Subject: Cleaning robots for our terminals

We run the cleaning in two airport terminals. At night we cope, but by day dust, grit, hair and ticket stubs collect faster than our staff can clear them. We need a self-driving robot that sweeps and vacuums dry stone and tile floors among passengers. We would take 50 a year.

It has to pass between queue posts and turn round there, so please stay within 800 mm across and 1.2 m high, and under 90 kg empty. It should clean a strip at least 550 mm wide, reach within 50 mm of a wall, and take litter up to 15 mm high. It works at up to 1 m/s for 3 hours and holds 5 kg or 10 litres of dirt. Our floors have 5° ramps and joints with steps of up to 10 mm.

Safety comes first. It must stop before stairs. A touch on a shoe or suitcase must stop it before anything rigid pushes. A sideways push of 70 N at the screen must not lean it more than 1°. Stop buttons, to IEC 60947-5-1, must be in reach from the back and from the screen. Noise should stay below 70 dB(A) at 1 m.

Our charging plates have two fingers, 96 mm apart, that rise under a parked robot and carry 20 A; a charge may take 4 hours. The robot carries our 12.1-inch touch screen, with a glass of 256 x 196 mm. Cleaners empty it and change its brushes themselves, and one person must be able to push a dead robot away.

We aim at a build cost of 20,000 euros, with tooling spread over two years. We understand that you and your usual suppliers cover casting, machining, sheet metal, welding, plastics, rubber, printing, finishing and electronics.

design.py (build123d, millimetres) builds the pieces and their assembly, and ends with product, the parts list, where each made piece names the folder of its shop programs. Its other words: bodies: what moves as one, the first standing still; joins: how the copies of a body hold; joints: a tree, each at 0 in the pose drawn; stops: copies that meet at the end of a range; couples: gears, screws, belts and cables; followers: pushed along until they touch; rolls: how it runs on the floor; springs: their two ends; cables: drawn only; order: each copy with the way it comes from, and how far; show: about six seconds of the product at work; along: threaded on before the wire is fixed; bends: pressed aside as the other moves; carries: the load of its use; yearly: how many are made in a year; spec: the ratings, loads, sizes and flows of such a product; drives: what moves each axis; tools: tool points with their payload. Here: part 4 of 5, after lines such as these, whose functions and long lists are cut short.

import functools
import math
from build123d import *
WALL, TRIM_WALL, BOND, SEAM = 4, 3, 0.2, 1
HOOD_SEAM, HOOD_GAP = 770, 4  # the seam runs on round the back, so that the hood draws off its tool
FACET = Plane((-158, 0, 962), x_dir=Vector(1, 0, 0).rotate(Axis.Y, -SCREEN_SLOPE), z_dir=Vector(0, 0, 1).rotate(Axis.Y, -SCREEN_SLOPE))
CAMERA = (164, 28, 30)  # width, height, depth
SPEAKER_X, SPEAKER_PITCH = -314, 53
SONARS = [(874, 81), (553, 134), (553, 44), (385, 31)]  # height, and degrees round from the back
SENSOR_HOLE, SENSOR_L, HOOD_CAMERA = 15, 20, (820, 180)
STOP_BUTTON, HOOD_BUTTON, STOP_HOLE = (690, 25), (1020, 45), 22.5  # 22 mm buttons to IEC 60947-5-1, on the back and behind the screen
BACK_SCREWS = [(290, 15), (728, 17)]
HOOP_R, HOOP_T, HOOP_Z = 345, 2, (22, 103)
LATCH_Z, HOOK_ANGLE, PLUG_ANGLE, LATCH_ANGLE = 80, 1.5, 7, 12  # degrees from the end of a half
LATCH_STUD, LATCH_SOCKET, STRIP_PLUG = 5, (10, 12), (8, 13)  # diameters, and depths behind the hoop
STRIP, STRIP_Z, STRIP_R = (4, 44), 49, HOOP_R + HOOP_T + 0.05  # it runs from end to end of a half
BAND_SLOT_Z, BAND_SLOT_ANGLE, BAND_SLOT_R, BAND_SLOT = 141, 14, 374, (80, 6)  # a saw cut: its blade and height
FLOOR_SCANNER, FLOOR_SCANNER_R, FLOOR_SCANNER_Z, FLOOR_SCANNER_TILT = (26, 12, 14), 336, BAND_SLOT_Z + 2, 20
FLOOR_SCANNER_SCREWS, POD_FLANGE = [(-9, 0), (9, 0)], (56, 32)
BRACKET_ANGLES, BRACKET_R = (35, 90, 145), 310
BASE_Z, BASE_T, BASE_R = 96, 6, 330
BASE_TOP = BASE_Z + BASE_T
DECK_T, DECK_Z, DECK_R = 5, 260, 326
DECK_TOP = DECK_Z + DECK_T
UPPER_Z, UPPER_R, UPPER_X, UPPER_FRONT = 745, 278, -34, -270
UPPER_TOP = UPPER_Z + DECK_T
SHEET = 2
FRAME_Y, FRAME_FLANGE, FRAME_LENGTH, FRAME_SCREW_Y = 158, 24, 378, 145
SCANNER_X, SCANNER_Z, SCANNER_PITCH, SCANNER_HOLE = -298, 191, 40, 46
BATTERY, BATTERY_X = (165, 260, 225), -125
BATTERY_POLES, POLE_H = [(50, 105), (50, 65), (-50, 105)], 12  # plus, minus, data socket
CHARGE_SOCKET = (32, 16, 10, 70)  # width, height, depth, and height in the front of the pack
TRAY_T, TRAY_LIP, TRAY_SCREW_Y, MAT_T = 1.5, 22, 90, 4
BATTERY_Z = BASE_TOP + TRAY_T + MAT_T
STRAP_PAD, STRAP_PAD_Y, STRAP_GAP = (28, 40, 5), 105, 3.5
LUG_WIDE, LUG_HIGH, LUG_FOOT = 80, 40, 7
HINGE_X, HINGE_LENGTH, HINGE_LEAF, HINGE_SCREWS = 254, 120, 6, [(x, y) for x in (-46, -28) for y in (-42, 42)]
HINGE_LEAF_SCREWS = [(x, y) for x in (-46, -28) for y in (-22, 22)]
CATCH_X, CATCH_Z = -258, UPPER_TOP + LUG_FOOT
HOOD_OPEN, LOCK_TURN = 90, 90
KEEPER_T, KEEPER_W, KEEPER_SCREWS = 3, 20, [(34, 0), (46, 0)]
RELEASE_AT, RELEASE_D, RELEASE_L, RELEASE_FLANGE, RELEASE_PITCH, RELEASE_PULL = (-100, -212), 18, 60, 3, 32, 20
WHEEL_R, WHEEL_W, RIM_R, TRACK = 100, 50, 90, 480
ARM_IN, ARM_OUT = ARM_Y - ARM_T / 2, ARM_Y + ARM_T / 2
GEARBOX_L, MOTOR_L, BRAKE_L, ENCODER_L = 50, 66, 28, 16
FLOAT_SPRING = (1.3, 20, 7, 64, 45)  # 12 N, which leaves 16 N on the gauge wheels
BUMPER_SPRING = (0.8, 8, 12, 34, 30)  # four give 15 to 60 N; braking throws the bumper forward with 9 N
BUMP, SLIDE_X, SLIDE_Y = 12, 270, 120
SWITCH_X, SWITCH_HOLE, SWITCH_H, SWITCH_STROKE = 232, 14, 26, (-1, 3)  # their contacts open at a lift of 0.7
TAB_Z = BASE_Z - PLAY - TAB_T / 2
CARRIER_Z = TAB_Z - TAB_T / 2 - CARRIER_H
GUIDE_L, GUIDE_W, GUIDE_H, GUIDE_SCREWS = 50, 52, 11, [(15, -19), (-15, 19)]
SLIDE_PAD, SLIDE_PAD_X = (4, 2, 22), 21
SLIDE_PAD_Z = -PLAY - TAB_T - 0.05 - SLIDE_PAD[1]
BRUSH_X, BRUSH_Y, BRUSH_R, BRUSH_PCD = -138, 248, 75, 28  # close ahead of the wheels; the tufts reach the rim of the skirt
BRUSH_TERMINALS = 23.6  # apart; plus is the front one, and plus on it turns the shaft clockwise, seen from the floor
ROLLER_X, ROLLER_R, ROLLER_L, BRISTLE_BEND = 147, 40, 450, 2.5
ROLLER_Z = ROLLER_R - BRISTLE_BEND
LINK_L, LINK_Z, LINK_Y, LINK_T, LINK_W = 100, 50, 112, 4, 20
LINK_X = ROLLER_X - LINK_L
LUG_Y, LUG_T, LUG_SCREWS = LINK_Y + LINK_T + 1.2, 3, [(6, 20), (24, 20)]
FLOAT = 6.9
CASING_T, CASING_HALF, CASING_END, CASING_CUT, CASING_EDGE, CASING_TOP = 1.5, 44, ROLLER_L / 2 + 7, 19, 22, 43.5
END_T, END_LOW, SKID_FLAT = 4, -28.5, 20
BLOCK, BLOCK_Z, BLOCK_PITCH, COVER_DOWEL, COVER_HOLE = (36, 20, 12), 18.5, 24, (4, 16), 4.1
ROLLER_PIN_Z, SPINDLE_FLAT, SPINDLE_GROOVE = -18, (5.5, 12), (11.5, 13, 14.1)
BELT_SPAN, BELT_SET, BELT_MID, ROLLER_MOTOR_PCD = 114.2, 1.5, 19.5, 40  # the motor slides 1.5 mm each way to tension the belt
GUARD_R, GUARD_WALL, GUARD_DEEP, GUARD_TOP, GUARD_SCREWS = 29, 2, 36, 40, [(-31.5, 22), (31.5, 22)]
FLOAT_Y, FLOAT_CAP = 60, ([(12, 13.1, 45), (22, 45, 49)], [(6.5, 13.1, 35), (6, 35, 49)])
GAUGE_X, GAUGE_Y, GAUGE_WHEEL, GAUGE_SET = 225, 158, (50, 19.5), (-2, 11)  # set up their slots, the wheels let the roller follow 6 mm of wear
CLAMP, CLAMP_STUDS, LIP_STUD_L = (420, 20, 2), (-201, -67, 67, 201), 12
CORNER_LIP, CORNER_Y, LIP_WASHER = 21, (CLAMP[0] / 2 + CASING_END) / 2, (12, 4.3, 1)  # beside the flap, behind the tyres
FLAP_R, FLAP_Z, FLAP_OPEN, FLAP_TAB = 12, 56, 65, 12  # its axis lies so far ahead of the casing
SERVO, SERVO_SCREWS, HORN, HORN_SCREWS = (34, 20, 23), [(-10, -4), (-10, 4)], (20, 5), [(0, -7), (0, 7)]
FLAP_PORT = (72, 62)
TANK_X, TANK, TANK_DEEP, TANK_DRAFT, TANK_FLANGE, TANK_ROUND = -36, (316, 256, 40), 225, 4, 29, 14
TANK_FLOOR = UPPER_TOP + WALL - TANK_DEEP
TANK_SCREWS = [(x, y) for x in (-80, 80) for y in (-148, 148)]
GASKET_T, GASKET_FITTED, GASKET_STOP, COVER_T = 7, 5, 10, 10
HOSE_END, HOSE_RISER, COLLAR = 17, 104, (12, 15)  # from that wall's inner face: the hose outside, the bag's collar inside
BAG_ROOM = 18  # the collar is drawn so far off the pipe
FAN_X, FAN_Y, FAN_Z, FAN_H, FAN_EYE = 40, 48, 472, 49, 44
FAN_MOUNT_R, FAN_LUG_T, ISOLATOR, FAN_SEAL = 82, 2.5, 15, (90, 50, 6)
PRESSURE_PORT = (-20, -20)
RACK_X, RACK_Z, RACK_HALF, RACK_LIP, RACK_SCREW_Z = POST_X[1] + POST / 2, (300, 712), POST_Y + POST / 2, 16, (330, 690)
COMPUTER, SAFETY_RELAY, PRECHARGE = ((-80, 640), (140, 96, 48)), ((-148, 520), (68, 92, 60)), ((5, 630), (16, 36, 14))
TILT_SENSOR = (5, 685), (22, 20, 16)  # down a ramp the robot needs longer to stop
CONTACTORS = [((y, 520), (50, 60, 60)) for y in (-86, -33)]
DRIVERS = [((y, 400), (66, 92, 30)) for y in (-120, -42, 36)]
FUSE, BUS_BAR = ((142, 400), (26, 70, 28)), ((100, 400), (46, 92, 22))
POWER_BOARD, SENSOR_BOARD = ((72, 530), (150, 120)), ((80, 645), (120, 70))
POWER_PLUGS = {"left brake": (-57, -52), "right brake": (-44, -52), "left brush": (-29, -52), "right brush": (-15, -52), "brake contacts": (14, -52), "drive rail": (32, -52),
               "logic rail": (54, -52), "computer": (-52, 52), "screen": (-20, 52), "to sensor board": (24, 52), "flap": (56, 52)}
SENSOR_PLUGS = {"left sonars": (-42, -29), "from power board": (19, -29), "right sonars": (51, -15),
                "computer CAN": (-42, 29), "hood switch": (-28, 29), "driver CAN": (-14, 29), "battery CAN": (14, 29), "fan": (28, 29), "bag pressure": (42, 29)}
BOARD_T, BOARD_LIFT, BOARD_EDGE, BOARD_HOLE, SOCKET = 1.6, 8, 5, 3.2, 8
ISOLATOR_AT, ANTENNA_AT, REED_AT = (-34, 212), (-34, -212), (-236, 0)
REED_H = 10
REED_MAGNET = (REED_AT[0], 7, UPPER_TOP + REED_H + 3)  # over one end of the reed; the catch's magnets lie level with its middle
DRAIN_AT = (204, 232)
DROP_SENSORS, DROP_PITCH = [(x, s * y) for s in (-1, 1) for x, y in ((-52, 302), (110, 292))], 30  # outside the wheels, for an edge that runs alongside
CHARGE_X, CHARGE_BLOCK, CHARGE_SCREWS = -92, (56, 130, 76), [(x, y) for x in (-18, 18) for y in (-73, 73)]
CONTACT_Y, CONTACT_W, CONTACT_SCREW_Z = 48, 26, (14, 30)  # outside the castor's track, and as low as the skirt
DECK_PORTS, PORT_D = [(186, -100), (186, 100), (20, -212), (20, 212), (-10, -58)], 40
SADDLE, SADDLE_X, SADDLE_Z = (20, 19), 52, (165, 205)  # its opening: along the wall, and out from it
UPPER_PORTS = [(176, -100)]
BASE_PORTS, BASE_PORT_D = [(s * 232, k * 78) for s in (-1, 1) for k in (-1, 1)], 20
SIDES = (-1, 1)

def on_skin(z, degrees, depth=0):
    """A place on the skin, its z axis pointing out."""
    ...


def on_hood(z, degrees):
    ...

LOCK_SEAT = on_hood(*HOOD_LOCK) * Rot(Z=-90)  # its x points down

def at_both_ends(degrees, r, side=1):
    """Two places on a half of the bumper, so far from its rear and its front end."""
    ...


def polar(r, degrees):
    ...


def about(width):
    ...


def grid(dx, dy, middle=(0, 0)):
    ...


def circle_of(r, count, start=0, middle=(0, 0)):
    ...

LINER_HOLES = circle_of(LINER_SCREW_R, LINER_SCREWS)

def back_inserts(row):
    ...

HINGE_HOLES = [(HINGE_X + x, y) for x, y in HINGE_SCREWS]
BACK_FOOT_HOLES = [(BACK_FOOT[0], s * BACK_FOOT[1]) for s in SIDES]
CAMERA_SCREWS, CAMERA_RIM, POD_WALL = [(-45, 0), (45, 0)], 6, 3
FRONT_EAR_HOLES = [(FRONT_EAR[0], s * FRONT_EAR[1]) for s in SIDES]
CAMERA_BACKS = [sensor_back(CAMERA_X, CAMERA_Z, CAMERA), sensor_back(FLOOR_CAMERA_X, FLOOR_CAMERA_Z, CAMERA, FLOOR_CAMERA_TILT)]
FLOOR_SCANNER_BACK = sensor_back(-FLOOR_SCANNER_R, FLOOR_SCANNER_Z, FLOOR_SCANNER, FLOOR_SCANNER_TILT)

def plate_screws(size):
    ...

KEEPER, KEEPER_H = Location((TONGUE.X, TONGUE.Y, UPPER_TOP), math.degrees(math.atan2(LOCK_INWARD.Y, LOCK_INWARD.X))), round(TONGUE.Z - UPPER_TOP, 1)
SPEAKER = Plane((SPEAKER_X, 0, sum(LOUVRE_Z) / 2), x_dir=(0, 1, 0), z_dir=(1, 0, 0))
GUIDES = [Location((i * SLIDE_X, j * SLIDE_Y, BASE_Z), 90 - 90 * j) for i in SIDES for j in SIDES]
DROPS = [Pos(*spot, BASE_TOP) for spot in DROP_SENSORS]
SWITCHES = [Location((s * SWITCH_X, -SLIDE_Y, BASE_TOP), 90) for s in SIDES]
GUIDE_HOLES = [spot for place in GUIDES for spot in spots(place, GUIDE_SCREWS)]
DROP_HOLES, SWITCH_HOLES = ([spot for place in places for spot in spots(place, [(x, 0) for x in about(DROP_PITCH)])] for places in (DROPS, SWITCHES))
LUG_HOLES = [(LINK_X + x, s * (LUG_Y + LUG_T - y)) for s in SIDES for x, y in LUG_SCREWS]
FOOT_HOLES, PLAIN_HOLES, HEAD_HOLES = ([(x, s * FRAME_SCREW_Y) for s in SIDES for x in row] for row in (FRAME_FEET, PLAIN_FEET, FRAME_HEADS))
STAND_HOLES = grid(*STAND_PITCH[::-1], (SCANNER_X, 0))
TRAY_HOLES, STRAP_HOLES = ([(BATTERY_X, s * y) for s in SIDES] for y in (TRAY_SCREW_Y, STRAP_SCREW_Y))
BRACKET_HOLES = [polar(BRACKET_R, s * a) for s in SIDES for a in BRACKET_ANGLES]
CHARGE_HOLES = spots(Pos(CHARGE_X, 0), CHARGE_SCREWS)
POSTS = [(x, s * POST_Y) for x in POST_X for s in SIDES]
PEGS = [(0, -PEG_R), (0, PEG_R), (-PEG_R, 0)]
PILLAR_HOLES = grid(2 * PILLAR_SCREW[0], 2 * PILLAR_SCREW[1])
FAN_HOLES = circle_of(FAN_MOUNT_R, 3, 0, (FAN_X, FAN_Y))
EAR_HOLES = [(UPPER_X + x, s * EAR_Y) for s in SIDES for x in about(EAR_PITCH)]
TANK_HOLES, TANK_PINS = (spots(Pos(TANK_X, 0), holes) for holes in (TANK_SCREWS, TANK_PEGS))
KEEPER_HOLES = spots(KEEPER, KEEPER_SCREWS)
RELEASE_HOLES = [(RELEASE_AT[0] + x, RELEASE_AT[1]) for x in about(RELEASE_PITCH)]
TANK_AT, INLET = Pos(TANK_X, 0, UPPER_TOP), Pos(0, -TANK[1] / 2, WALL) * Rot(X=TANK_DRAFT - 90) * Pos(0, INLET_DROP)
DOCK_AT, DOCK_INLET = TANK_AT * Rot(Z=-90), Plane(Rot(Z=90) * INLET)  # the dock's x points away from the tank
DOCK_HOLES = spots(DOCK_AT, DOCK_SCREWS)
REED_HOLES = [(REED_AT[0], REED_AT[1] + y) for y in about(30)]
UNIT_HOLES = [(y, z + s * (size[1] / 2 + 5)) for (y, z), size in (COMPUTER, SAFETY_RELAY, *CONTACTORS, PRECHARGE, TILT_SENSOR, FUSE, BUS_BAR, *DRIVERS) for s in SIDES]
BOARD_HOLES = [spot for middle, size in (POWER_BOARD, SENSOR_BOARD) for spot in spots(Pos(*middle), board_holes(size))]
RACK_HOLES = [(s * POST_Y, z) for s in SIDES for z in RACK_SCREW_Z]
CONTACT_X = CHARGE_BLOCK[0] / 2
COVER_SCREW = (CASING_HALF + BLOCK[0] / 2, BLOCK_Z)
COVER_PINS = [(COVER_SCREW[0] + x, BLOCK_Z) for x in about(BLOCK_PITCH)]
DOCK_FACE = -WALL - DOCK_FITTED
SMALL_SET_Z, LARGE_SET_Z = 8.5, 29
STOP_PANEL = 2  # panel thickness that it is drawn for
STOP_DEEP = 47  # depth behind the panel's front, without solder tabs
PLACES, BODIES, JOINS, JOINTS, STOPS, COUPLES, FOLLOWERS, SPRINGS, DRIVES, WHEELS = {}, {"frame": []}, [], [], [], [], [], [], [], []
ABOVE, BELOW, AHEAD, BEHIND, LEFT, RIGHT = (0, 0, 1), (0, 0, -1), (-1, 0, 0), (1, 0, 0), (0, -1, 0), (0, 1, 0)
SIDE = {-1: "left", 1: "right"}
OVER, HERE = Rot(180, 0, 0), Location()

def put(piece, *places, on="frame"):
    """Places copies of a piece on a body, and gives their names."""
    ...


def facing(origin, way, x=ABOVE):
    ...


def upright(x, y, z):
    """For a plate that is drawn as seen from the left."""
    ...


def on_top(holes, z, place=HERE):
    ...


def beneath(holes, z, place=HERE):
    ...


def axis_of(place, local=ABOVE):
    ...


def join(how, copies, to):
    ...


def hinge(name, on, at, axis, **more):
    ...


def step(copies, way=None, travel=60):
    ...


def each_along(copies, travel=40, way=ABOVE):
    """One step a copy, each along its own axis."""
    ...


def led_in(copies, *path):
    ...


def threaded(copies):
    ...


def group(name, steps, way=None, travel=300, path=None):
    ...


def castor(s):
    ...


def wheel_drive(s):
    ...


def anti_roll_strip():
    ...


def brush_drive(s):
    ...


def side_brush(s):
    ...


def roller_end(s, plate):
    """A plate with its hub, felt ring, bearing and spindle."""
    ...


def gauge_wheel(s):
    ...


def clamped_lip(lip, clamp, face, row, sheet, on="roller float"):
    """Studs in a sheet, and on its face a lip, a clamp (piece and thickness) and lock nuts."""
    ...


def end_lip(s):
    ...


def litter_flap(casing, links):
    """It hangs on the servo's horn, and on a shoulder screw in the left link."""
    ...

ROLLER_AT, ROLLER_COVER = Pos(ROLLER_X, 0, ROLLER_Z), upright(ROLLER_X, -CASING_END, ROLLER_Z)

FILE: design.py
def roller_unit():
    on, top = "roller float", ROLLER_Z + CASING_TOP
    casing, plate = put("Roller casing", ROLLER_AT, on=on), put("Drive end plate", upright(ROLLER_X, CASING_END + END_T, ROLLER_Z), on=on)
    links = put("Roller link", *[upright(LINK_X, s * (LINK_Y + LINK_T / 2), LINK_Z) for s in SIDES], on=on)
    boss = put("Cover block", ROLLER_AT * Pos(COVER_SCREW[0], BLOCK[1] / 2 - CASING_END, BLOCK_Z), on=on)
    dowels = put("Cover dowel", *on_top(COVER_PINS, -COVER_DOWEL[1] / 2, ROLLER_COVER), on=on)
    spigot, stud = put("Hose spigot", Pos(ROLLER_X, 0, top), on=on), put("Weld stud", Pos(ROLLER_X, FLOAT_Y, top), on=on)
    eyes = [facing((LINK_X, s * LUG_Y, LINK_Z), (0, s, 0)) for s in SIDES]
    bushes = put("Link bush", *[eye * Pos(Z=LINK_Y + LINK_T - LUG_Y) for eye in eyes], on=on)
    lips = clamped_lip("Floor lip", ("Lip clamp", CLAMP[2]), facing((ROLLER_X + CASING_HALF, 0, 0), BEHIND, RIGHT), CLAMP_STUDS, casing)
    for y in about(2 * CORNER_Y):
        lips += clamped_lip("Corner lip", ("Lip washer", LIP_WASHER[2]), facing((ROLLER_X - CASING_HALF, y, 0), AHEAD, LEFT), [0], casing)
    lugs = put("Wheel lug", *[upright(GAUGE_X, s * GAUGE_Y + LUG_T / 2, GAUGE_WHEEL[0] / 2) for s in SIDES], on=on)
    face, driven = roller_end(1, end_lip(1))
    shaft, guard = face * Pos(BELT_SPAN, 0), facing(face.position, RIGHT, AHEAD)
    motor = put("Roller motor", shaft * Location((0, 0, -END_T), 90), on=on) + put("Roller motor rotor", shaft * Pos(Z=-END_T), on="roller rotor")
    small, large = put("Motor pulley", shaft, on="roller rotor"), put("Roller pulley", face, on="roller")
    belt, cap = put("Timing belt", face * Pos(Z=BELT_MID), on=on), put("Float cap", Pos(ROLLER_X, FLOAT_Y, BASE_TOP), on=on)
    spring = put("Float spring", Pos(ROLLER_X, FLOAT_Y, BASE_TOP))

    join("weld", plate + links + lugs + boss + spigot + stud, casing)  # TIG; the stud by capacitor discharge
    join("press", bushes, links)
    join("press", dowels, boss)
    hinge(on, "frame", (LINK_X, 0, LINK_Z), LEFT, range=[-FLOAT, FLOAT])
    hinge("roller", on, face.position, LEFT)  # its bristles sweep backward, away from the open flap, and throw the dirt up the casing's back
    hinge("roller rotor", on, shaft.position, LEFT)
    STOPS.extend([{"joint": on, "at": -FLOAT, "between": cap + BASE}, {"joint": on, "at": FLOAT, "between": casing + BASE}])
    SPRINGS.append({"copy": spring[0], "from": ["frame", (ROLLER_X, FLOAT_Y, BASE_TOP)], "to": [on, (ROLLER_X, FLOAT_Y, BASE_TOP + FLOAT_SPRING[4])]})
    COUPLES.append({"follows": "roller rotor", "drive": "roller", "between": small + large, "belt": belt[0]})
    DRIVES.append({"joint": "roller", "by": motor, "rated": 0.5, "peak": 1.2, "speed": 6000})
    return [
        step(put("Left link lug", Location((LINK_X, -LUG_Y - LUG_T, BASE_Z), 90)) + put("Right link lug", Location((LINK_X, LUG_Y + LUG_T, BASE_Z), -90)), BELOW, 100),
        step(put("Button screw M5x8", *beneath(LUG_HOLES, BASE_Z - LUG_T)), BELOW),
        *group("roller unit", [
            step(casing), step(plate, RIGHT), step(links, AHEAD), step(boss + lugs, BEHIND), step(spigot + stud, ABOVE), *each_along(bushes + dowels), *lips,
            *litter_flap(casing, links), *gauge_wheel(-1), *gauge_wheel(1), *driven,
            step(large, RIGHT), step(put("Set screw", face * facing((SPINDLE_FLAT[0] + 6, 0, LARGE_SET_Z), BEHIND), on="roller"), ABOVE, 20)], BELOW, 200),
        *each_along(put("Shoulder screw", *[eye * OVER for eye in eyes])), *each_along(put("Lock nut M6", *[eye * Pos(Z=LUG_T) for eye in eyes]), 20),
        step(spring, ABOVE, 160), step(cap, ABOVE, 80), step(put("Lock nut M6", Pos(ROLLER_X, FLOAT_Y, BASE_TOP + FLOAT_CAP[0][-1][2]), on=on), ABOVE),
        led_in(motor, (0, -3, 0), (0, 0, 150)), step(put("Button screw M4x10", *on_top(circle_of(ROLLER_MOTOR_PCD / 2, 4, 45), 0, shaft), on=on), RIGHT),
        step(small, RIGHT), step(put("Set screw", shaft * facing((9.5, 0, SMALL_SET_Z), BEHIND), on="roller rotor"), ABOVE, 20), threaded(belt),
        step(put("Belt guard", guard, on=on), RIGHT, 120), step(put("Cap screw M4x40", *on_top(GUARD_SCREWS, GUARD_DEEP, guard), on=on), RIGHT, 120)]


def roller_brush():
    """It goes in from the open left side; two dowels and a thumb screw hold the cover with its bearing."""
    on = "roller float"
    _, idle = roller_end(-1, [step(put("Roller end cover", ROLLER_COVER, on=on)), *end_lip(-1)])
    clip = put("Shaft circlip", facing((ROLLER_X, -CASING_END - END_T - SPINDLE_GROOVE[1], ROLLER_Z), LEFT, AHEAD), on="roller")
    return [step(put("Roller brush", facing(ROLLER_AT.position, LEFT), on="roller"), LEFT, 560), *group("roller cover", [*idle, step(clip, BELOW)], LEFT, 140),
            step(put("Cover screw", ROLLER_COVER * Pos(*COVER_SCREW, END_T), on=on), LEFT, 140)]


def charging_module():
    at = Location((CHARGE_X, 0, BASE_Z - CHARGE_BLOCK[2]), 180)
    holes = [at * facing((CONTACT_X, s * CONTACT_Y, z), BEHIND) for s in SIDES for z in CONTACT_SCREW_Z]
    body, inserts = put("Charging block", at), put("Insert M4", *holes)
    join("press", inserts, body)  # knurled, and melted in
    return [*group("charging module", [step(body), step(inserts, AHEAD), step(put("Charging contact", *[at * Pos(0, s * CONTACT_Y) for s in SIDES]), BELOW),
                                       step(put("Button screw M4x8", *[p * Pos(Z=SHEET) for p in holes]), AHEAD)], BELOW, 100),
            step(put("Button screw M4x8", *beneath(CHARGE_HOLES, BASE_Z - 3)), BELOW, 100)]


def bumper_guide(k):
    pads = put("Slide pad", *[GUIDES[k] * upright(s * SLIDE_PAD_X, 0, SLIDE_PAD_Z + SLIDE_PAD[1] / 2) for s in SIDES])
    return group(f"bumper guide {k + 1}", [step(put("Bumper guide", GUIDES[k])), step(pads, ABOVE)], BELOW, 110)


def bumper_switch(name, at, tab):
    name += " bumper switch"
    unit = put("Bumper switch", at) + put("Switch plunger", at, on=name)
    JOINTS.append({"name": name, "type": "slide", "on": "frame", "moves": name, "at": list(at.position), "axis": list(ABOVE), "range": list(SWITCH_STROKE)})
    STOPS.extend({"joint": name, "at": end, "between": unit} for end in SWITCH_STROKE)
    FOLLOWERS.append({"joint": name, "between": [unit[1], tab], "toward": -1})
    return step(unit, ABOVE, 20)


def bumper():
    carriers = put("Bumper carrier", *[Location((0, 0, CARRIER_Z), 90 - 90 * i) for i in SIDES], on="bumper")
    tabs = put("Bumper tab", *[facing((i * SLIDE_X, j * SLIDE_Y, TAB_Z), (0, 0, i * j), (i, 0, 0)) for i in SIDES for j in SIDES], on="bumper")
    ends = [[(g.position.X + x, g.position.Y, TAB_Z) for x in about(BUMPER_SPRING[4])] for g in GUIDES]
    springs = put("Bumper spring", *[facing(a, BEHIND) for a, b in ends])
    steps = []
    for name, end, carrier, pair in zip(("front", "rear"), (1, 0), carriers, (tabs[:2], tabs[2:])):
        pegs, contacts, sockets = (put(piece, *[at_both_ends(a, HOOP_R, s)[end] for s in SIDES], on="bumper") for piece, a in (("Bumper peg", HOOK_ANGLE), ("Strip socket", PLUG_ANGLE), ("Latch socket", LATCH_ANGLE)))
        join("weld", pair, [carrier])  # TIG
        join("press", contacts + sockets, [carrier])
        steps += group(f"{name} bumper carrier", [step([carrier]), step(pair, ABOVE), *each_along(pegs), *each_along(contacts + sockets, 20, BELOW)], BELOW, 150)
    JOINTS.append({"name": "bumper", "type": "slide", "on": "frame", "moves": "bumper", "at": [0, 0, TAB_Z], "axis": list(BEHIND), "range": [-BUMP, BUMP]})
    STOPS.extend({"joint": "bumper", "at": s * BUMP, "between": [tabs[0], "Bumper guide-1"]} for s in SIDES)
    SPRINGS.extend({"copy": c, "from": ["frame", a], "to": ["bumper", b], "window": True} for c, (a, b) in zip(springs, ends))
    return [*steps, step(springs, BELOW, 100), *[s for k in range(len(GUIDES)) for s in bumper_guide(k)],
            step(put("Button screw M4x16", *beneath(GUIDE_HOLES, BASE_Z - GUIDE_H)), BELOW, 110)]


def bumper_half(s):
    """Two quarter turns free it, and no lead ties it on; while it is off, its strip's circuit is open and nothing runs."""
    hoop, skirt = put("Bumper hoop", Location((0, 0, HOOP_Z[0]), 90 * s), on="bumper"), put("Bumper skirt", Rot(Z=90 - 90 * s), on="bumper")
    strip = put("Contact strip", Location((0, 0, STRIP_Z - STRIP[1] / 2), 90 * s), on="bumper")
    pads, studs = put("Strip pad", *at_both_ends(PLUG_ANGLE, HOOP_R, s), on="bumper"), put("Latch stud", *at_both_ends(LATCH_ANGLE, HOOP_R + HOOP_T, s), on="bumper")
    join("glue", strip + pads + skirt, hoop)
    join("glue", skirt, strip)
    return [*group(f"{SIDE[s]} bumper", [step(hoop), step(strip, (0, s, 0), 400), *each_along(pads), step(skirt, (0, s, 0), 400)], (0, s, 0), 400), *each_along(studs)]


def side_frame(s):
    at = Location((0, s * FRAME_Y, BASE_TOP), 90 * s)
    frame = put("Side frame", at)
    feet = put("Clinch nut", *on_top([h for h in FOOT_HOLES if h[1] * s > 0], BASE_TOP + SHEET))
    heads = put("Clinch nut", *beneath([h for h in HEAD_HOLES if h[1] * s > 0], DECK_Z - SHEET))
    saddles = put("Wire saddle", *[facing((k * SADDLE_X, s * (FRAME_Y - SHEET), z), (0, -s, 0), BEHIND) for k in SIDES for z in SADDLE_Z])
    join("press", feet + heads, frame)
    join("glue", saddles, frame)
    return group(f"{SIDE[s]} frame", [step(frame), step(feet, ABOVE, 20), step(heads, BELOW, 20), step(saddles, (0, -s, 0))], ABOVE)


def chassis():
    scanner = Pos(SCANNER_X, 0, SCANNER_Z)
    tray, mat = put("Battery tray", Pos(BATTERY_X, 0, BASE_TOP)), put("Battery mat", Pos(BATTERY_X, 0, BASE_TOP + TRAY_T))
    join("glue", mat, tray)
    return [*side_frame(-1), *side_frame(1), step(put("Button screw M6x12", *beneath(PLAIN_HOLES, BASE_Z)), BELOW, 30),
            step(put("Drain strap", Pos(*DRAIN_AT, BASE_Z)), BELOW, 100), step(put("Button screw M5x8", *beneath([DRAIN_AT], BASE_Z - 2)), BELOW, 110),
            step(put("Drop sensor", *DROPS), ABOVE), *map(bumper_switch, ("front", "rear"), SWITCHES, ("Bumper tab-1", "Bumper tab-3")),
            step(put("Cap screw M3x6", *on_top(DROP_HOLES + SWITCH_HOLES, BASE_TOP + 1.5)), ABOVE), step(put("Base grommet", *on_top([*BASE_PORTS, FLAP_PORT], BASE_Z)), ABOVE),
            *group("scanner", [step(put("Front frame", Location((SCANNER_X, 0, BASE_TOP), 90))), step(put("Laser scanner", scanner), ABOVE),
                               step(put("Cap screw M3x6", *beneath([(0, y) for y in about(SCANNER_PITCH)], -SHEET, scanner)), BELOW)], ABOVE),
            step(tray, ABOVE, 200),
            step(put("Button screw M5x8", *on_top(STAND_HOLES, BASE_TOP + SHEET), *on_top(TRAY_HOLES, BASE_TOP + TRAY_T)), ABOVE),
            step(mat, ABOVE, 200)]


def lower_deck():
    deck, pegs = put("Lower deck", Pos(Z=DECK_Z)), put("Shell peg", *on_top(PEGS, DECK_Z))
    muffler = put("Muffler", Pos(FAN_X, FAN_Y, DECK_TOP))
    join("press", pegs, deck)
    join("glue", muffler, deck)
    return [*group("lower deck", [
        step(deck), step(pegs + put("Deck grommet", *on_top(DECK_PORTS, DECK_Z)), ABOVE), step(put("Post", *on_top(POSTS, DECK_TOP)), ABOVE), step(put("Cap screw M8x20", *beneath(POSTS, DECK_Z)), BELOW),
        step(muffler, ABOVE, 500), step(put("Fan pillar", *on_top(FAN_HOLES, DECK_TOP)), ABOVE, 500), step(put("Button screw M4x12", *beneath(FAN_HOLES, DECK_Z)), BELOW),
        step(put("Slit pillar", HERE, Rot(Z=180)), BELOW), step(put("Tapping screw 4.2x16", *on_top(PILLAR_HOLES, DECK_TOP)), ABOVE),
        step(put("Slit liner", HERE), BELOW), step(put("Button screw M4x8", *beneath(LINER_HOLES, DECK_Z - TRIM_WALL)), BELOW)], ABOVE),
        step(put("Button screw M6x12", *on_top(HEAD_HOLES, DECK_TOP)), ABOVE),
        step(put("Muffler lining", Pos(FAN_X, FAN_Y, DECK_TOP)), ABOVE, 500), step(put("Fan mount", *on_top(FAN_HOLES, FAN_Z - ISOLATOR)), ABOVE)]


def suction_fan():
    """It goes in, and comes out, through the tank's opening in the upper deck."""
    fan = put("Fan case", Pos(FAN_X, FAN_Y, FAN_Z)) + put("Fan impeller", Pos(FAN_X, FAN_Y, FAN_Z), on="fan")
    hinge("fan", "frame", (FAN_X, FAN_Y, FAN_Z), ABOVE)
    DRIVES.append({"joint": "fan", "by": fan, "rated": 0.12, "peak": 0.2, "speed": 108000})
    return [led_in(fan, (0, 0, 80), (TANK_X - FAN_X, -FAN_Y, 0), (0, 0, 300)), step(put("Button screw M4x6", *on_top(FAN_HOLES, FAN_Z + FAN_LUG_T)), ABOVE)]


def battery():
    """The pack goes in between the front posts, and down through the deck."""
    pack, strap = put("Battery", Pos(BATTERY_X, 0, BATTERY_Z)), put("Battery strap", Location((BATTERY_X, 0, DECK_TOP), 90))
    pads = put("Strap pad", *[Pos(BATTERY_X, s * STRAP_PAD_Y, BATTERY_Z + BATTERY[2]) for s in SIDES])
    join("glue", pads, pack)
    return [*group("pack", [step(pack), step(pads, ABOVE)], path=[[0, 0, 168], [-400, 0, 0]]), led_in(strap, (0, 0, 90), (0, -520, 0)),
            *[led_in(put("Button screw M5x8", at), (0, 0, 60), (0, s * 240, 0)) for s, at in zip(SIDES, on_top(STRAP_HOLES, DECK_TOP + SHEET))]]


RACK = Plane.YZ.offset(RACK_X + SHEET).location


def board_rack():
    rack, standoffs = put("Board rack", Pos(RACK_X, 0)), put("Standoff", *on_top(BOARD_HOLES, -SHEET, RACK))
    units = [c for name, where in (("Computer", [COMPUTER]), ("Safety relay", [SAFETY_RELAY]), ("Contactor", CONTACTORS), ("Precharge resistor", [PRECHARGE]), ("Tilt sensor", [TILT_SENSOR]),
                                   ("Main fuse", [FUSE]), ("Bus bar", [BUS_BAR]), ("Motor driver", DRIVERS))
             for c in put(name, *[RACK * Pos(*middle) for middle, size in where])]
    boards = put("Power board", RACK * Pos(*POWER_BOARD[0], BOARD_LIFT)) + put("Sensor board", RACK * Pos(*SENSOR_BOARD[0], BOARD_LIFT))
    nuts = put("Rack nut", *beneath(UNIT_HOLES, -SHEET, RACK))
    join("press", standoffs + nuts, rack)
    return [step(put("Hammer nut", *[p * Rot(Z=90) for p in on_top(RACK_HOLES, -SHEET - 2.1, RACK)]), ABOVE, 450),
            *group("rack", [step(rack), step(standoffs + nuts, AHEAD), step(units + boards, BEHIND),
                            step(put("Button screw M4x6", *on_top(UNIT_HOLES, 2, RACK)) + put("Cap screw M3x6", *on_top(BOARD_HOLES, BOARD_LIFT + BOARD_T, RACK)), BEHIND)], BEHIND),
            step(put("Button screw M5x10", *on_top(RACK_HOLES, 0, RACK)), BEHIND)]


def brake_release():
    """One pull frees both wheel brakes, so that a dead robot can be pushed away."""
    at = Pos(*RELEASE_AT, UPPER_TOP)
    unit = put("Release housing", at) + put("Release handle", at, on="brake release")
    JOINTS.append({"name": "brake release", "type": "slide", "on": "frame", "moves": "brake release", "at": list(at.position), "axis": list(ABOVE), "range": [0, RELEASE_PULL], "holds_by": unit})
    STOPS.extend({"joint": "brake release", "at": end, "between": unit} for end in (0, RELEASE_PULL))
    return step(unit, ABOVE, 80)


def hose_dock():
    inlet = TANK_AT * INLET
    dock, nuts = put("Hose dock", DOCK_AT), put("Rack nut", *beneath(DOCK_HOLES, UPPER_Z - SHEET))
    stub, seal = put("Dock stub", inlet * Pos(Z=DOCK_FACE - SHEET) * OVER), put("Dock seal", inlet * Pos(Z=DOCK_FACE))
    hose, clip = put("Suction hose", HERE), put("Hose clip", inlet * Location((0, 0, -HOSE_END - 10), 180))
    join("weld", stub, dock)  # TIG
    join("press", nuts, dock)
    join("glue", seal, dock)
    join("press", hose, stub)
    join("clamp", clip, hose)
    return [threaded(hose), step(clip, axis_of(inlet)), *group("dock", [step(dock), step(nuts, BELOW, 10), *each_along(stub + seal)], path=[[0, 60, 0], [0, 0, 300]]),
            step(put("Button screw M4x10", *on_top(DOCK_HOLES, UPPER_TOP)), ABOVE)]


def upper_deck():
    deck, antenna = put("Upper deck", Pos(Z=UPPER_Z)), put("Antenna", Pos(*ANTENNA_AT, UPPER_TOP))
    pegs = put("Tank peg", *beneath(TANK_PINS, UPPER_TOP + WALL))
    join("glue", antenna, deck)
    join("press", pegs, deck)
    return [*group("upper deck", [step(deck), step(pegs, ABOVE), step(put("Isolator", Pos(*ISOLATOR_AT, UPPER_TOP)), BELOW), step(put("Panel nut", Pos(*ISOLATOR_AT, UPPER_TOP)), ABOVE),
                                  step(antenna + put("Reed switch", Pos(*REED_AT, UPPER_TOP)), ABOVE), step(put("Cap screw M3x6", *on_top(REED_HOLES, UPPER_TOP + 1.5)), ABOVE),
                                  step(put("Deck grommet", *on_top(UPPER_PORTS, UPPER_Z)), ABOVE), brake_release(), step(put("Lock keeper", KEEPER), ABOVE),
                                  step(put("Button screw M4x8", *on_top(RELEASE_HOLES, UPPER_TOP + RELEASE_FLANGE), *on_top(KEEPER_HOLES, UPPER_TOP + KEEPER_T)), ABOVE)], ABOVE),
            step(put("Cap screw M8x20", *on_top(POSTS, UPPER_TOP)), ABOVE)]


def dust_tank():
    """Only the cover's thumb screws hold it down."""
    at, floor, inlet = TANK_AT, Pos(Z=TANK_FLOOR), TANK_AT * INLET
    tank, pipe, bag = put("Dust tank", at), put("Inlet pipe", inlet), put("Dust bag", at)
    seal, gasket = put("Fan seal", floor * Pos(FAN_X, FAN_Y, -WALL - FAN_SEAL[2])), put("Tank gasket", at * Pos(Z=WALL))
    sensor, fine = put("Pressure sensor", floor * Pos(*PRESSURE_PORT, -WALL)), put("Fine filter", floor * Pos(FAN_X, FAN_Y))
    stops, inward = put("Gasket stop", *on_top(TANK_SCREWS, WALL, at)), Vector(axis_of(inlet))
    way_out = [[0, 0, 200], [-16, 0, 0], [0, 0, 400]]  # up, a little forward, and out between the arches
    join("glue", pipe + seal + gasket + stops, tank)
    join("press", sensor + fine, tank)
    join("press", bag, pipe)
    return [*group("tank", [step(tank), led_in(pipe, inward * 20, (0, 0, 200)), step(gasket, ABOVE), step(stops, ABOVE), step(seal + sensor, BELOW)], path=way_out),
            step(fine, ABOVE, 300), led_in(bag, inward * BAG_ROOM, (0, 0, 300)), led_in(put("Tank cover", at * Pos(Z=WALL + GASKET_FITTED)), (0, 0, 100), *way_out[1:]),
            step(put("Thumb screw", *on_top(TANK_SCREWS, WALL + GASKET_FITTED + COVER_T, at)), ABOVE)]


FLOOR_SCANNERS = {s: [Rot(Z=-s * BAND_SLOT_ANGLE), Rot(Z=180 + s * BAND_SLOT_ANGLE)] for s in SIDES}  # front, rear


def plated_sensor(pod, sensor, plate, size, screws, back):
    """It goes into its bonded pod from behind, and comes out again with two screws."""
    inserts, inward = put("Insert M3", *on_top(plate_screws(size), 0, back)), axis_of(back)
    join("press", inserts, [pod])  # knurled, and melted in
    return [step(inserts, inward, 20),
            *group(f"sensor of {pod.lower()}", [step(put(plate, back)), step(put(sensor, back), axis_of(back, BELOW)), step(put("Cap screw M3x6", *on_top(screws, SHEET, back)), inward)], inward),
            step(put("Cap screw M3x8", *on_top(plate_screws(size), SHEET, back)), inward)]


def lower_band(s):
    band, brackets = put("Lower band", Rot(Z=90 + 90 * s)), put("Band bracket", *[Rot(Z=s * a) for a in BRACKET_ANGLES])
    holes = [h for h in BRACKET_HOLES if h[1] * s > 0]
    inserts = put("Insert M4", *beneath(holes, BASE_TOP))
    pods, scanners = put("Floor scanner pod", *FLOOR_SCANNERS[s]), []
    for pod, turn in zip(pods, FLOOR_SCANNERS[s]):
        scanners += [step([pod], axis_of(turn, BEHIND), 100), *plated_sensor(pod, "Floor scanner", "Scanner plate", FLOOR_SCANNER, FLOOR_SCANNER_SCREWS, turn * FLOOR_SCANNER_BACK.location)]
    join("glue", brackets + pods, band)
    join("press", inserts, brackets)  # knurled, and melted in
    return [*group(f"{SIDE[s]} band", [step(band), step(brackets, BELOW, 100), step(inserts, BELOW), *scanners], (0, s, 0), 400), step(put("Button screw M4x12", *beneath(holes, BASE_Z)), BELOW, 110)]


def side_shell(s):
    panel, arch, foot, ear = (put(f"{SIDE[s].title()} {part}", HERE) for part in ("panel", "arch", "foot", "ear"))
    sonars = put("Ultrasonic sensor", *[on_skin(z, s * a) for z, a in SONARS])
    join("glue", arch + foot + ear, panel)
    join("press", sonars, panel)
    return [*group(f"{SIDE[s]} shell", [step(panel), step(arch + foot + ear, (0, -s, 0), 200), *each_along(sonars)], path=[[0, 0, LUG_FOOT + 1], [0, s * 300, 0]]),
            led_in(put("Button screw M5x12", *on_top([h for h in EAR_HOLES if h[1] * s > 0], UPPER_TOP + LUG_FOOT)), (0, 0, 50), (0, -s * 130, 0), (0, 0, 200))]


CAMERAS = [back.location for back in CAMERA_BACKS]


def front_shell():
    panel, chin, window, foot, housing, low_housing, baffle = (put(name, HERE) for name in ("Front panel", "Chin panel", "Front window", "Front foot", "Camera housing", "Floor camera housing", "Speaker baffle"))
    magnet = put("Magnet", Pos(CATCH_X, 0, CATCH_Z - 3))
    join("glue", window + housing + baffle, panel)
    join("glue", window + foot, chin)
    join("glue", low_housing, window)
    join("glue", magnet, housing)
    high, low = CAMERAS
    pods = [*group("camera", [step(housing), step(put("Depth camera", high), AHEAD), step(put("Cap screw M3x6", *on_top(CAMERA_SCREWS, POD_WALL, high)), BEHIND)], BEHIND, 120),
            step(low_housing, BEHIND, 120), *plated_sensor(*low_housing, "Depth camera", "Camera plate", CAMERA, CAMERA_SCREWS, low)]
    return [*group("front shell", [step(panel), step(window + baffle, BEHIND, 120), step(chin, AHEAD), step(foot, BEHIND), *pods, step(magnet, ABOVE), step(put("Speaker", SPEAKER.location), BEHIND),
                                   step(put("Tapping screw 2.9x9.5", *on_top(grid(SPEAKER_PITCH, SPEAKER_PITCH), 1.5, SPEAKER.location)), BEHIND)], path=[[0, 0, LUG_FOOT + 1], [-200, 0, 0]]),
            step(put("Button screw M5x12", *on_top(FRONT_EAR_HOLES, CATCH_Z)), ABOVE)]


def stop_button(at, on="frame"):
    return [step(put("Stop button", at, on=on) + put("Stop head", at, on=on), axis_of(at)),
            step(put("Stop nut", at * Pos(Z=STOP_PANEL - WALL - 0.4), on=on), axis_of(at, BELOW)), step(put("Stop contacts", at, on=on), axis_of(at, BELOW))]


def hood_lock():
    """It stands open; a quarter turn of the key hooks the cam under the keeper."""
    unlocked, outward, inward = LOCK_SEAT * Rot(Z=LOCK_TURN), axis_of(LOCK_SEAT), axis_of(LOCK_SEAT, BELOW)
    unit = put("Lock barrel", LOCK_SEAT, on="hood") + put("Lock plug", unlocked, on="hood lock")
    hinge("hood lock", "hood", LOCK_SEAT.position, inward, range=[0, LOCK_TURN], holds_by=unit)
    return [step(unit, outward), step(put("Barrel nut", LOCK_SEAT * Pos(Z=-WALL - 0.3), on="hood"), inward), step(put("Lock cam", unlocked, on="hood lock"), inward)]


def hood():
    at = Pos(HINGE_X, 0, HOOD_SEAM)
    shell, block, catch = (put(name, HERE, on="hood") for name in ("Hood", "Hinge block", "Hood catch"))
    panel, screen = put("Top panel", FACET.location, on="hood"), put("Touch screen", FACET.location, on="hood")
    camera, magnet = put("Hood camera", on_hood(*HOOD_CAMERA), on="hood"), put("Magnet", Pos(CATCH_X, 0, CATCH_Z), Pos(*REED_MAGNET), on="hood")
    inserts, leaves = put("Insert M5", *beneath(HINGE_LEAF_SCREWS, HINGE_LEAF, at), on="hood"), put("Hinge base", at) + put("Hinge leaf", at, on="hood")
    join("glue", panel + screen + block + catch, shell)
    join("glue", magnet, catch)
    join("press", camera, shell)
    join("press", inserts, block)  # knurled, and melted in
    hinge("hood", "frame", at.position, RIGHT, range=[0, HOOD_OPEN], holds_by=leaves)
    STOPS.extend([{"joint": "hood", "at": 0, "between": [*catch, "Camera housing-1"]}, {"joint": "hood", "at": HOOD_OPEN, "between": leaves}])
    return group("hood unit", [
        step(shell), step(panel, FACET.z_dir, 100), step(screen, -FACET.z_dir, 100), step(catch, BELOW), step(magnet, BELOW), *each_along(camera),
        *stop_button(on_hood(*HOOD_BUTTON), "hood"), *hood_lock(),
        *group("hinge", [step(block), step(inserts, BELOW), step(leaves, BELOW), step(put("Button screw M5x12", *beneath(HINGE_LEAF_SCREWS, 0, at), on="hood"), BELOW)], BELOW, 100)], ABOVE)


def rear_shell():
    steps = []
    for row, (name, way) in enumerate((("Lower back rail", BEHIND), ("Upper back rail", BEHIND))):
        rail, inserts = put(name, HERE), put("Insert M5", *back_inserts(row))
        join("press", inserts, rail)  # knurled, and melted in
        steps += group(name.lower(), [step(rail), *each_along(inserts)], way, 100)
    return [*steps, step(put("Button screw M5x12", *on_top(BACK_FOOT_HOLES, DECK_TOP + LUG_FOOT)), ABOVE), step(put("Button screw M5x20", *beneath(HINGE_HOLES, UPPER_Z - LUG_FOOT)), BELOW, 30),
            *group("back", [step(put("Rear shell", HERE)), *stop_button(on_skin(*STOP_BUTTON))], BEHIND, 200),
            *each_along(put("Button screw M5x12", *[on_skin(z, s * a) for z, a in BACK_SCREWS for s in SIDES]))]


BASE = put("Base plate", Pos(Z=BASE_Z))
ORDER = [step(BASE), *castor(-1), *castor(1), *chassis(), *wheel_drive(-1), *wheel_drive(1), *anti_roll_strip(), *roller_unit(), *charging_module(), *brush_drive(-1), *brush_drive(1),
         *lower_deck(), *board_rack(), *upper_deck(), *hose_dock(), *battery(), *lower_band(-1), *lower_band(1), *bumper(), *side_brush(1), *bumper_half(1), *side_brush(-1), *roller_brush(), *bumper_half(-1),
         *side_shell(-1), *side_shell(1), *front_shell(), *suction_fan(), *dust_tank(), *hood(), *rear_shell()]

# ================================================================ harness
# Rails
#   25.6 V battery   LiFePO4 pack 60 Ah, through the 60 A fuse and the isolator to the bus bar; 10 mm2; 19 A at work, 67 A for seconds
#   25.6 V drives    from the bus bar through two 80 A contactors in series, and back to the bar's switched half; the safety relay drops both
#                    and reads their mirror contacts; the second closes 0.3 s late, when a resistor across it has charged the drivers
#   25.6 V logic     bus bar to power board (5 A fuse) and to the safety relay, which feeds the scanners, drop sensors and tilt sensor; 3 A
#   12 V, twice      two step-down converters on the power board, 3 A each: the computer with its cameras 2.6 A; screen, sensor board, sonars and flap servo 1.9 A
#   5 V and 3.3 V    regulators on the sensor board, 0.1 A; the cameras take 5 V from the computer's USB, 1.2 A
#   charging         two contacts, 4 mm2, 20 A, to the pack's fused and switched port, which keeps them dead off the dock
# Loads and inputs
#   wheel motors     drivers 1 and 3, 10 A rated and 20 A peak, 3 x 2.5 mm2 with the Hall leads; each encoder to its driver, and on to the safety relay
#   roller motor     driver 2, 3 A rated and 8 A peak, 3 x 1 mm2 with the Hall leads
#   fan              its own driver, 10 A from the switched half, 2 x 1.5 mm2; speed signal from the sensor board
#   wheel brakes     0.4 A each, from the switched half through a 2 A fuse and two monitored contacts of the safety relay in series, with no capacitor
#                    or motor behind these; each coil has its MOSFET, and a diode with a 33 V clamp, so that the brake closes in 20 ms
#   brush motors     1 A each, from the switched half; each has its own 1.25 A fuse, MOSFET and shunt: the power board's controller holds it to 2 A,
#                    cuts it off after 0.3 s above 1.2 A, and tells the computer; the outputs don't reverse, so red (pin 1, plus) goes to the
#                    right motor's plus terminal and to the left motor's minus terminal
#   flap servo       12 V, 0.8 A stalled, and its pulse from the power board
#   both stop buttons and both bumper switches (2 NC), the brake release's switch, each contact strip (a loop from end to end, so that a short or a break
#   shows), the laser scanner's fields, the tilt sensor, and the floor scanners and drop sensors (a safety bus along each side) go to the safety relay,
#   and this to the contactors, the drivers' STO and the brakes
#   sonars (LIN), bag pressure and the hood's reed switch go to the sensor board; CAN links it to computer, drivers and pack, with 120 ohms on it and in driver 1
#   the bag pressure sensor (5 V) has the only five-way plug on either board, so that it goes into no socket that carries 12 V
#   laser scanner (Ethernet), cameras and touch screen (USB, HDMI), speaker and antenna go to the computer
# What the safety relay allows
#   1 m/s while the way is clear, but 0.8 m/s on a slope above 3 degrees; 0.08 m/s toward anything within 0.4 m; no travel toward a drop, nor onward once a strip or the bumper is pressed
#   after such a stop the computer resets it over CAN, for 0.08 m/s back the way it came only; a stop button is reset by hand
CABLES = []
BEND, BOWDEN = 4, 50  # radius of a bend: of a lead in diameters, of a Bowden cable in mm
RED, BLACK, GREY, ORANGE, YELLOW, BLUE = (f"{colour} plastic" for colour in ("red", "black", "grey", "orange", "yellow", "blue"))
UNDER_RACK, OVER_RACK, ALLEY, ROUND_POST = 284, 728, 143, 194  # heights at which cables pass the rack; how far out they pass inside and outside the posts


def cable(d, finish, *corners, on="frame", fixed=0):
    """A cable along straight runs with round bends; a corner's fourth number is its radius. The first points, up to fixed, move with the body on."""
    points = [Vector(*tuple(c)[:3]) for c in corners]
    ways = [(b - a).normalized() for a, b in zip(points, points[1:])]
    line = [(points[0], ways[0])]
    for corner, p, a, b in zip(corners[1:], points[1:], ways, ways[1:]):
        back = (*corner, BEND * d)[3] * math.tan(math.radians(a.get_angle(b)) / 2)
        line += [(p - a * back, a), (p + b * back, b)]
    line.append((points[-1], ways[-1]))
    CABLES.append({"d": d, "finish": finish, "through": [[on if k < fixed else "frame", [round(v, 2) for v in p], [round(v, 4) for v in way]] for k, (p, way) in enumerate(line)]})


def socket(unit, row, across, lane):
    """The last corner and the end of a cable at a unit on the rack. row: 1 its upper terminals, -1 its lower ones."""
    (y, z), (_, high, deep) = unit
    return [(x, y + across, z + row * (high / 2 - 10)) for x in (lane, RACK_X + SHEET + deep + SOCKET)]


def plug(name, lane, across=0):
    (y, z), (u, v) = (POWER_BOARD[0], POWER_PLUGS[name]) if name in POWER_PLUGS else (SENSOR_BOARD[0], SENSOR_PLUGS[name])
    return [(x, y + u + across, z + v) for x in (lane, RACK_X + SHEET + BOARD_LIFT + BOARD_T)]


def rising(end, z=330):
    """Up a lane behind the rack."""
    return [(*end[0][:2], z), *end]


def through(port, hour, low, high, r=12):
    """Through a grommet, at its place in the bundle."""
    x, y = polar(r, 30 * hour)
    return [(port[0] + x, port[1] + y, z) for z in (low, high)]


def jumper(d, finish, start, end, *between):
    cable(d, finish, *start[::-1], *between, *end)


def behind(place, depth, lead, across=0):
    """The end and the first corner of a cable at the back of a part in a shell."""
    return [(place * Pos(across, 0, -z)).position for z in (depth, depth + lead)]


BACK_PORT, SIDE_PORT = ({s: port for s, port in zip(SIDES, DECK_PORTS[k:])} for k in (0, 2))
WHEEL_DRIVER, ROLLER_DRIVER = {-1: DRIVERS[0], 1: DRIVERS[2]}, DRIVERS[1]


def supply_cables():
    plus, minus, data = ([(BATTERY_X + x, y, BATTERY_Z + BATTERY[2] + z) for z in (POLE_H, POLE_H + 46)] for x, y in BATTERY_POLES)
    near, far = ([(ISOLATOR_AT[0] + x, ISOLATOR_AT[1], z) for z in (600 + 2 * x, UPPER_Z - 48)] for x in (13, -13))
    cable(7, RED, *plus, (-20, ALLEY + 4, 380), (80, ALLEY + 4, UNDER_RACK), (204, ALLEY + 4, UNDER_RACK), *socket(FUSE, -1, 0, 204))
    cable(7, RED, *socket(FUSE, 1, 0, 208)[::-1], (196, 212, 425), (130, 226, 440), *far)
    cable(7, RED, *socket(BUS_BAR, 1, 0, 204)[::-1], (194, 206, 470), (130, 216, 486), *near)
    cable(7, BLACK, *minus, (-62, 20, 420), (-20, -110, 380), (80, -ALLEY + 10, UNDER_RACK), (152, -ALLEY + 10, UNDER_RACK), (152, 60, UNDER_RACK), (212, 60, UNDER_RACK), *socket(BUS_BAR, -1, 0, 204))
    cable(3, BLUE, *data, (-120, 130, 400), (-100, ROUND_POST + 6, 430), (162, ROUND_POST + 6, 702), *rising(plug("battery CAN", 162), 702))
    first, second = CONTACTORS
    for contactor, across, lane in ((first, -14, 232), (second, 14, 242)):
        jumper(6, RED, socket(BUS_BAR, 1 / 3, across, lane), socket(contactor, -1, across, lane))
    jumper(6, RED, socket(first, 1, 8, 234), socket(second, 1, 8, 234))
    for row, across, lane in ((1, 16, 216), (-1, 6, 222)):
        jumper(2.5, RED, socket(second, row, across, lane), socket(PRECHARGE, -row, 0, lane))
    for driver, across, lane in zip(DRIVERS, (14, 0, -14), (218, 209, 200)):
        jumper(6, BLACK, socket(BUS_BAR, -1 / 3, across, lane), socket(driver, 1, 20, lane))
    jumper(4, BLACK, socket(BUS_BAR, 1, 14, 186), plug("logic rail", 184))
    jumper(4, BLACK, socket(BUS_BAR, 1, -14, 184), plug("drive rail", 184))
    jumper(4, YELLOW, socket(SAFETY_RELAY, 1 / 3, 26, 262), plug("brake contacts", 262))
    jumper(3, BLACK, socket(BUS_BAR, 1 / 3, 0, 250), socket(SAFETY_RELAY, -1 / 3, 26, 250))
    jumper(4, BLACK, plug("computer", 212), socket(COMPUTER, -1, 50, 212))
    jumper(4, GREY, plug("to sensor board", 166), plug("from power board", 166))
    fan = (FAN_X, FAN_Y + 74, FAN_Z + 21)
    cable(6, BLACK, Vector(fan) + (4, 0, 0), (FAN_X + 4, ROUND_POST, fan[2]), (120, ROUND_POST, 345), (216, ROUND_POST, 345), *socket(BUS_BAR, -1, 14, 216))
    cable(4, GREY, Vector(fan) - (5, 0, 0), (FAN_X - 5, ROUND_POST, fan[2]), (150, ROUND_POST, 670), (170, 160, 710), *rising(plug("fan", 172), 710))
    for s, finish in zip(SIDES, (BLACK, RED)):
        contact, port = (CHARGE_X - CONTACT_X - SHEET, s * CONTACT_Y, BASE_Z - CHARGE_BLOCK[2] + CONTACT_SCREW_Z[1] + 6), (BASE_PORTS[0][0], s * BASE_PORTS[1][1])
        face, z = BATTERY_X - BATTERY[0] / 2, BATTERY_Z + CHARGE_SOCKET[3]
        cable(4.5, finish, contact, (contact[0] - 20, contact[1], contact[2] + 20), *through(port, -2 * s, contact[2] + 20, 135, r=4), (face - 24, s * 8, z), (face + CHARGE_SOCKET[2], s * 8, z))


def drive_cables():
    for s in SIDES:
        tail, flexing = ARM_IN - GEARBOX_L - MOTOR_L, {"on": f"{SIDE[s]} arm", "fixed": 1}
        for d, finish, y, top, z, hour, end in ((7, ORANGE, tail + 15, 38, 220, 6, rising(socket(WHEEL_DRIVER[s], -1, 14 * s, 208), 316)), (4, GREY, tail - 9, 34, 238, -4 * s, rising(plug(f"{SIDE[s]} brake", 226))),
                                                (4, GREY, tail - BRAKE_L - 8, 30, 230, -2.5 * s, socket(WHEEL_DRIVER[s], -1, -16 * s, 196))):
            cable(d, finish, (0, s * y, WHEEL_R + top), (0, s * y, z, z - WHEEL_R - top - 2), (100, s * 96, z), *through(BACK_PORT[s], hour, z, 290), *end, **flexing)
        cam, pull = s * (tail - 22), (RELEASE_AT[0] + 3, RELEASE_AT[1] + 4 * s)  # the brake's Bowden cable
        cable(5, BLACK, (0, cam, WHEEL_R + 40), (0, cam, 176, BOWDEN), *[(*p, BOWDEN) for p in through(DECK_PORTS[4], 6 - 2 * s, 226, 360)], (-80, pull[1] + 60, 420, BOWDEN), (*pull, 520, BOWDEN), (*pull, UPPER_TOP - RELEASE_L), **flexing)
        for k, finish in zip(SIDES, (RED, BLACK)):  # pins 1 and 2; crossed at the left motor, so that both brushes sweep inward
            j = s * k
            x, z = BRUSH_X + j * BRUSH_TERMINALS / 2, 216 - 2 * j
            cable(2, finish, (x, s * BRUSH_Y, BASE_TOP + 102.5), (x, s * BRUSH_Y, z), (x + 40, s * 204, z), *through(SIDE_PORT[s], -3 * s + k, z + 10, UNDER_RACK - 2 * j), (222, s * ROUND_POST, UNDER_RACK - 2 * j),
                  (258 + j, s * 110, UNDER_RACK - 2 * j), *rising(plug(f"{SIDE[s]} brush", 258 + j, 1.25 * k), 340))
    motor = (ROLLER_X + 37, CASING_END - 48, ROLLER_Z + BELT_SPAN)
    cable(6, ORANGE, motor, (240, *motor[1:], 44), (240, 110, 190), *through(BACK_PORT[1], -0.5, 225, 300), (214, 60, 318), *socket(ROLLER_DRIVER, -1, 0, 210), on="roller float", fixed=1)
    servo = (FLAP_PORT[0], LINK_Y - SERVO[2], FLAP_Z)
    cable(3, GREY, servo, (FLAP_PORT[0], FLAP_PORT[1] - 16, FLAP_Z), *through(FLAP_PORT, 0, BASE_Z - 10, 190, r=0), *through(BACK_PORT[1], 3, 205, 300), (180, 172, 330), (180, 172, 500), *plug("flap", 180),
          on="roller float", fixed=1)
    jumper(3, BLUE, plug("driver CAN", 190), rising(socket(DRIVERS[2], 1, 0, 190), 510))
    for a, b in zip(DRIVERS, DRIVERS[1:]):
        jumper(3, BLUE, socket(a, 1, 0, 190), socket(b, 1, -20, 190), (190, a[0][0] + 26, 462))
    jumper(3, BLUE, plug("computer CAN", 208), socket(COMPUTER, 1, 58, 208))


def strip_lead(end, s):
    """From the spring contact at the front (-1) or the rear (1) of a side, in a bow that takes the bumper's travel, and up through the base plate."""
    contact = at_both_ends(PLUG_ANGLE, HOOP_R, s)[end < 0]
    return [*behind(contact, STRIP_PLUG[1], 16), (end * 296, s * 82, LATCH_Z), *through(BASE_PORTS[end + 1 + (s > 0)], 4 * s, LATCH_Z, 124, r=4)]


def floor_bus(s):
    """Four cores, from the front floor scanner through both drop sensors and the rear floor scanner to the safety relay."""
    front, rear = (turn * FLOOR_SCANNER_BACK.location for turn in FLOOR_SCANNERS[s])
    z = BASE_TOP + 32
    a, b, c, d = ([(x + dx, y, BASE_TOP + 14), (x + dx, y, z)] for x, y in DROP_SENSORS if y * s > 0 for dx in about(8))
    cable(4, YELLOW, *behind(front, 0, -26), (-230, s * 175, z), (-150, s * 280, z), *a[::-1])
    cable(4, YELLOW, *b, *c[::-1])
    cable(4, YELLOW, *d, (190, s * 262, z), (250, s * 150, z), *behind(rear, 0, -26, -2.5 * s)[::-1])
    cable(4, YELLOW, *behind(rear, 0, -26, 2.5 * s), *through(BACK_PORT[-1], 1.5 + 1.5 * s, 215, 300, r=4), *rising(socket(SAFETY_RELAY, -1 / 3, 14 + 3 * s, 236), 350))


def stop_cables():
    port, moving = BACK_PORT[-1], {"on": "bumper", "fixed": 1}
    for s in SIDES:
        cable(3, YELLOW, *strip_lead(-1, s), (-222, s * (ALLEY + 7), 165), (150, s * (ALLEY + 7), 165), (200, s * 122, 176), *through(port, 1.4 + 0.3 * s, 204, 296), *rising(socket(SAFETY_RELAY, -1, 4 + 4 * s, 226), 340), **moving)
        cable(3, YELLOW, *strip_lead(1, s), *through(port, 0.2 + 0.3 * s, 200, 290), *rising(socket(SAFETY_RELAY, -1 / 3, 2 + 3 * s, 232), 340), **moving)
        floor_bus(s)
        for pad in at_both_ends(PLUG_ANGLE, STRIP_R + 1.5, s):
            cable(2, YELLOW, pad.position - (0, 0, STRIP_PLUG[0] / 2 + 2), (pad.position.X, pad.position.Y, STRIP_Z + STRIP[1] / 2), on="bumper", fixed=2)
    front, rear = ([(x, -y, BASE_TOP + SWITCH_H - 6) for y in (SLIDE_Y + 10, ALLEY + 3)] for x in about(2 * SWITCH_X))
    cable(3, YELLOW, *front, (-180, -ALLEY, SADDLE_Z[0] - 5), (150, -ALLEY, SADDLE_Z[0] - 5), *rear[::-1])
    cable(3, YELLOW, (SWITCH_X, -SLIDE_Y, BASE_TOP + SWITCH_H), (SWITCH_X, -SLIDE_Y, 145), *through(port, -4.5, 185, 300), *rising(socket(SAFETY_RELAY, -1, -22, 224), 345))
    cable(4, YELLOW, *behind(on_skin(*STOP_BUTTON), STOP_DEEP, 18), (228, 20, 640), (230, -137, 600), *socket(SAFETY_RELAY, 1, 0, 226))
    cable(4, YELLOW, *behind(on_hood(*HOOD_BUTTON), STOP_DEEP, 24), (130, -24, 940), (222, -62, 830), (140, -70, 810), *through(UPPER_PORTS[0], 0, 776, 722, r=0), (206, -150, 690),
          *rising(socket(SAFETY_RELAY, 1, -8, 222), 600), on="hood", fixed=8)
    switch = (RELEASE_AT[0] - 5, RELEASE_AT[1])
    cable(3, YELLOW, (*switch, UPPER_TOP - RELEASE_L), (*switch, 660), (switch[0], -ROUND_POST + 8, 630), (-70, -ROUND_POST + 8, 600), (150, -ROUND_POST, 600), *rising(socket(SAFETY_RELAY, 1, -16, 218), 590))
    for y, z, hour, finish, end in ((-10, 200, -1.3, YELLOW, socket(SAFETY_RELAY, -1, -10, 230)), (10, 210, -3, BLUE, socket(COMPUTER, -1, -34, 246))):
        cable(5, finish, (SCANNER_X + 25, y, z), (-228, y, z), (-228, -ALLEY, z), (130, -ALLEY, z), *through(port, hour, z, 290), *rising(end))
    for contactor, across, lane in zip(CONTACTORS, (12, 6), (222, 224)):
        jumper(4, YELLOW, socket(SAFETY_RELAY, 1, across, lane), socket(contactor, 1, -12, lane))
    for driver, across, lane in zip(DRIVERS, (14, 20, 26), (218, 220, 224)):
        jumper(3, YELLOW, socket(SAFETY_RELAY, -1, across, lane), socket(driver, 1, -10, lane))
    jumper(3, BLUE, socket(SAFETY_RELAY, 1, 22, 218), socket(COMPUTER, -1, -46, 218))
    jumper(4, YELLOW, socket(TILT_SENSOR, 1, 0, 237), socket(SAFETY_RELAY, 1 / 3, 0, 237))


def sensor_cables():
    for s in SIDES:
        high, ahead, astern, low = (on_skin(z, s * a) for z, a in SONARS)
        for a, b, along in ((ahead, high, [(640, 124), (720, 119), (775, 118), (820, 104)]), (high, astern, [(790, 62), (720, 58), (640, 54)]), (astern, low, [(500, 44)])):
            cable(3, GREY, *behind(a, SENSOR_L, 20, -3 * s), *[on_skin(z, s * turn, 11).position for z, turn in along], *behind(b, SENSOR_L, 20, 3 * s)[::-1])
        cable(3, GREY, *behind(low, SENSOR_L, 20, -3 * s), (258, s * 100, 440), *rising(plug(f"{SIDE[s]} sonars", 244 - 14 * s), 520))
    port = TANK_FLOOR - WALL - 8  # this lead hangs free, and is long enough to be unplugged when the tank is lifted out
    cable(3, GREY, (*PRESSURE_PORT, port), (*PRESSURE_PORT, port - 16), (-70, 100, port - 16), (-70, ROUND_POST - 4, 540), (160, ROUND_POST - 4, 640), *plug("bag pressure", 162))
    cable(2.5, GREY, (REED_AT[0], REED_AT[1] - 10, UPPER_TOP + REED_H - 2), (-232, -150, 758), (-170, -186, 758), (140, -186, 758), *through(UPPER_PORTS[0], 6, 776, OVER_RACK - 6), *rising(plug("hood switch", 164), OVER_RACK - 6))
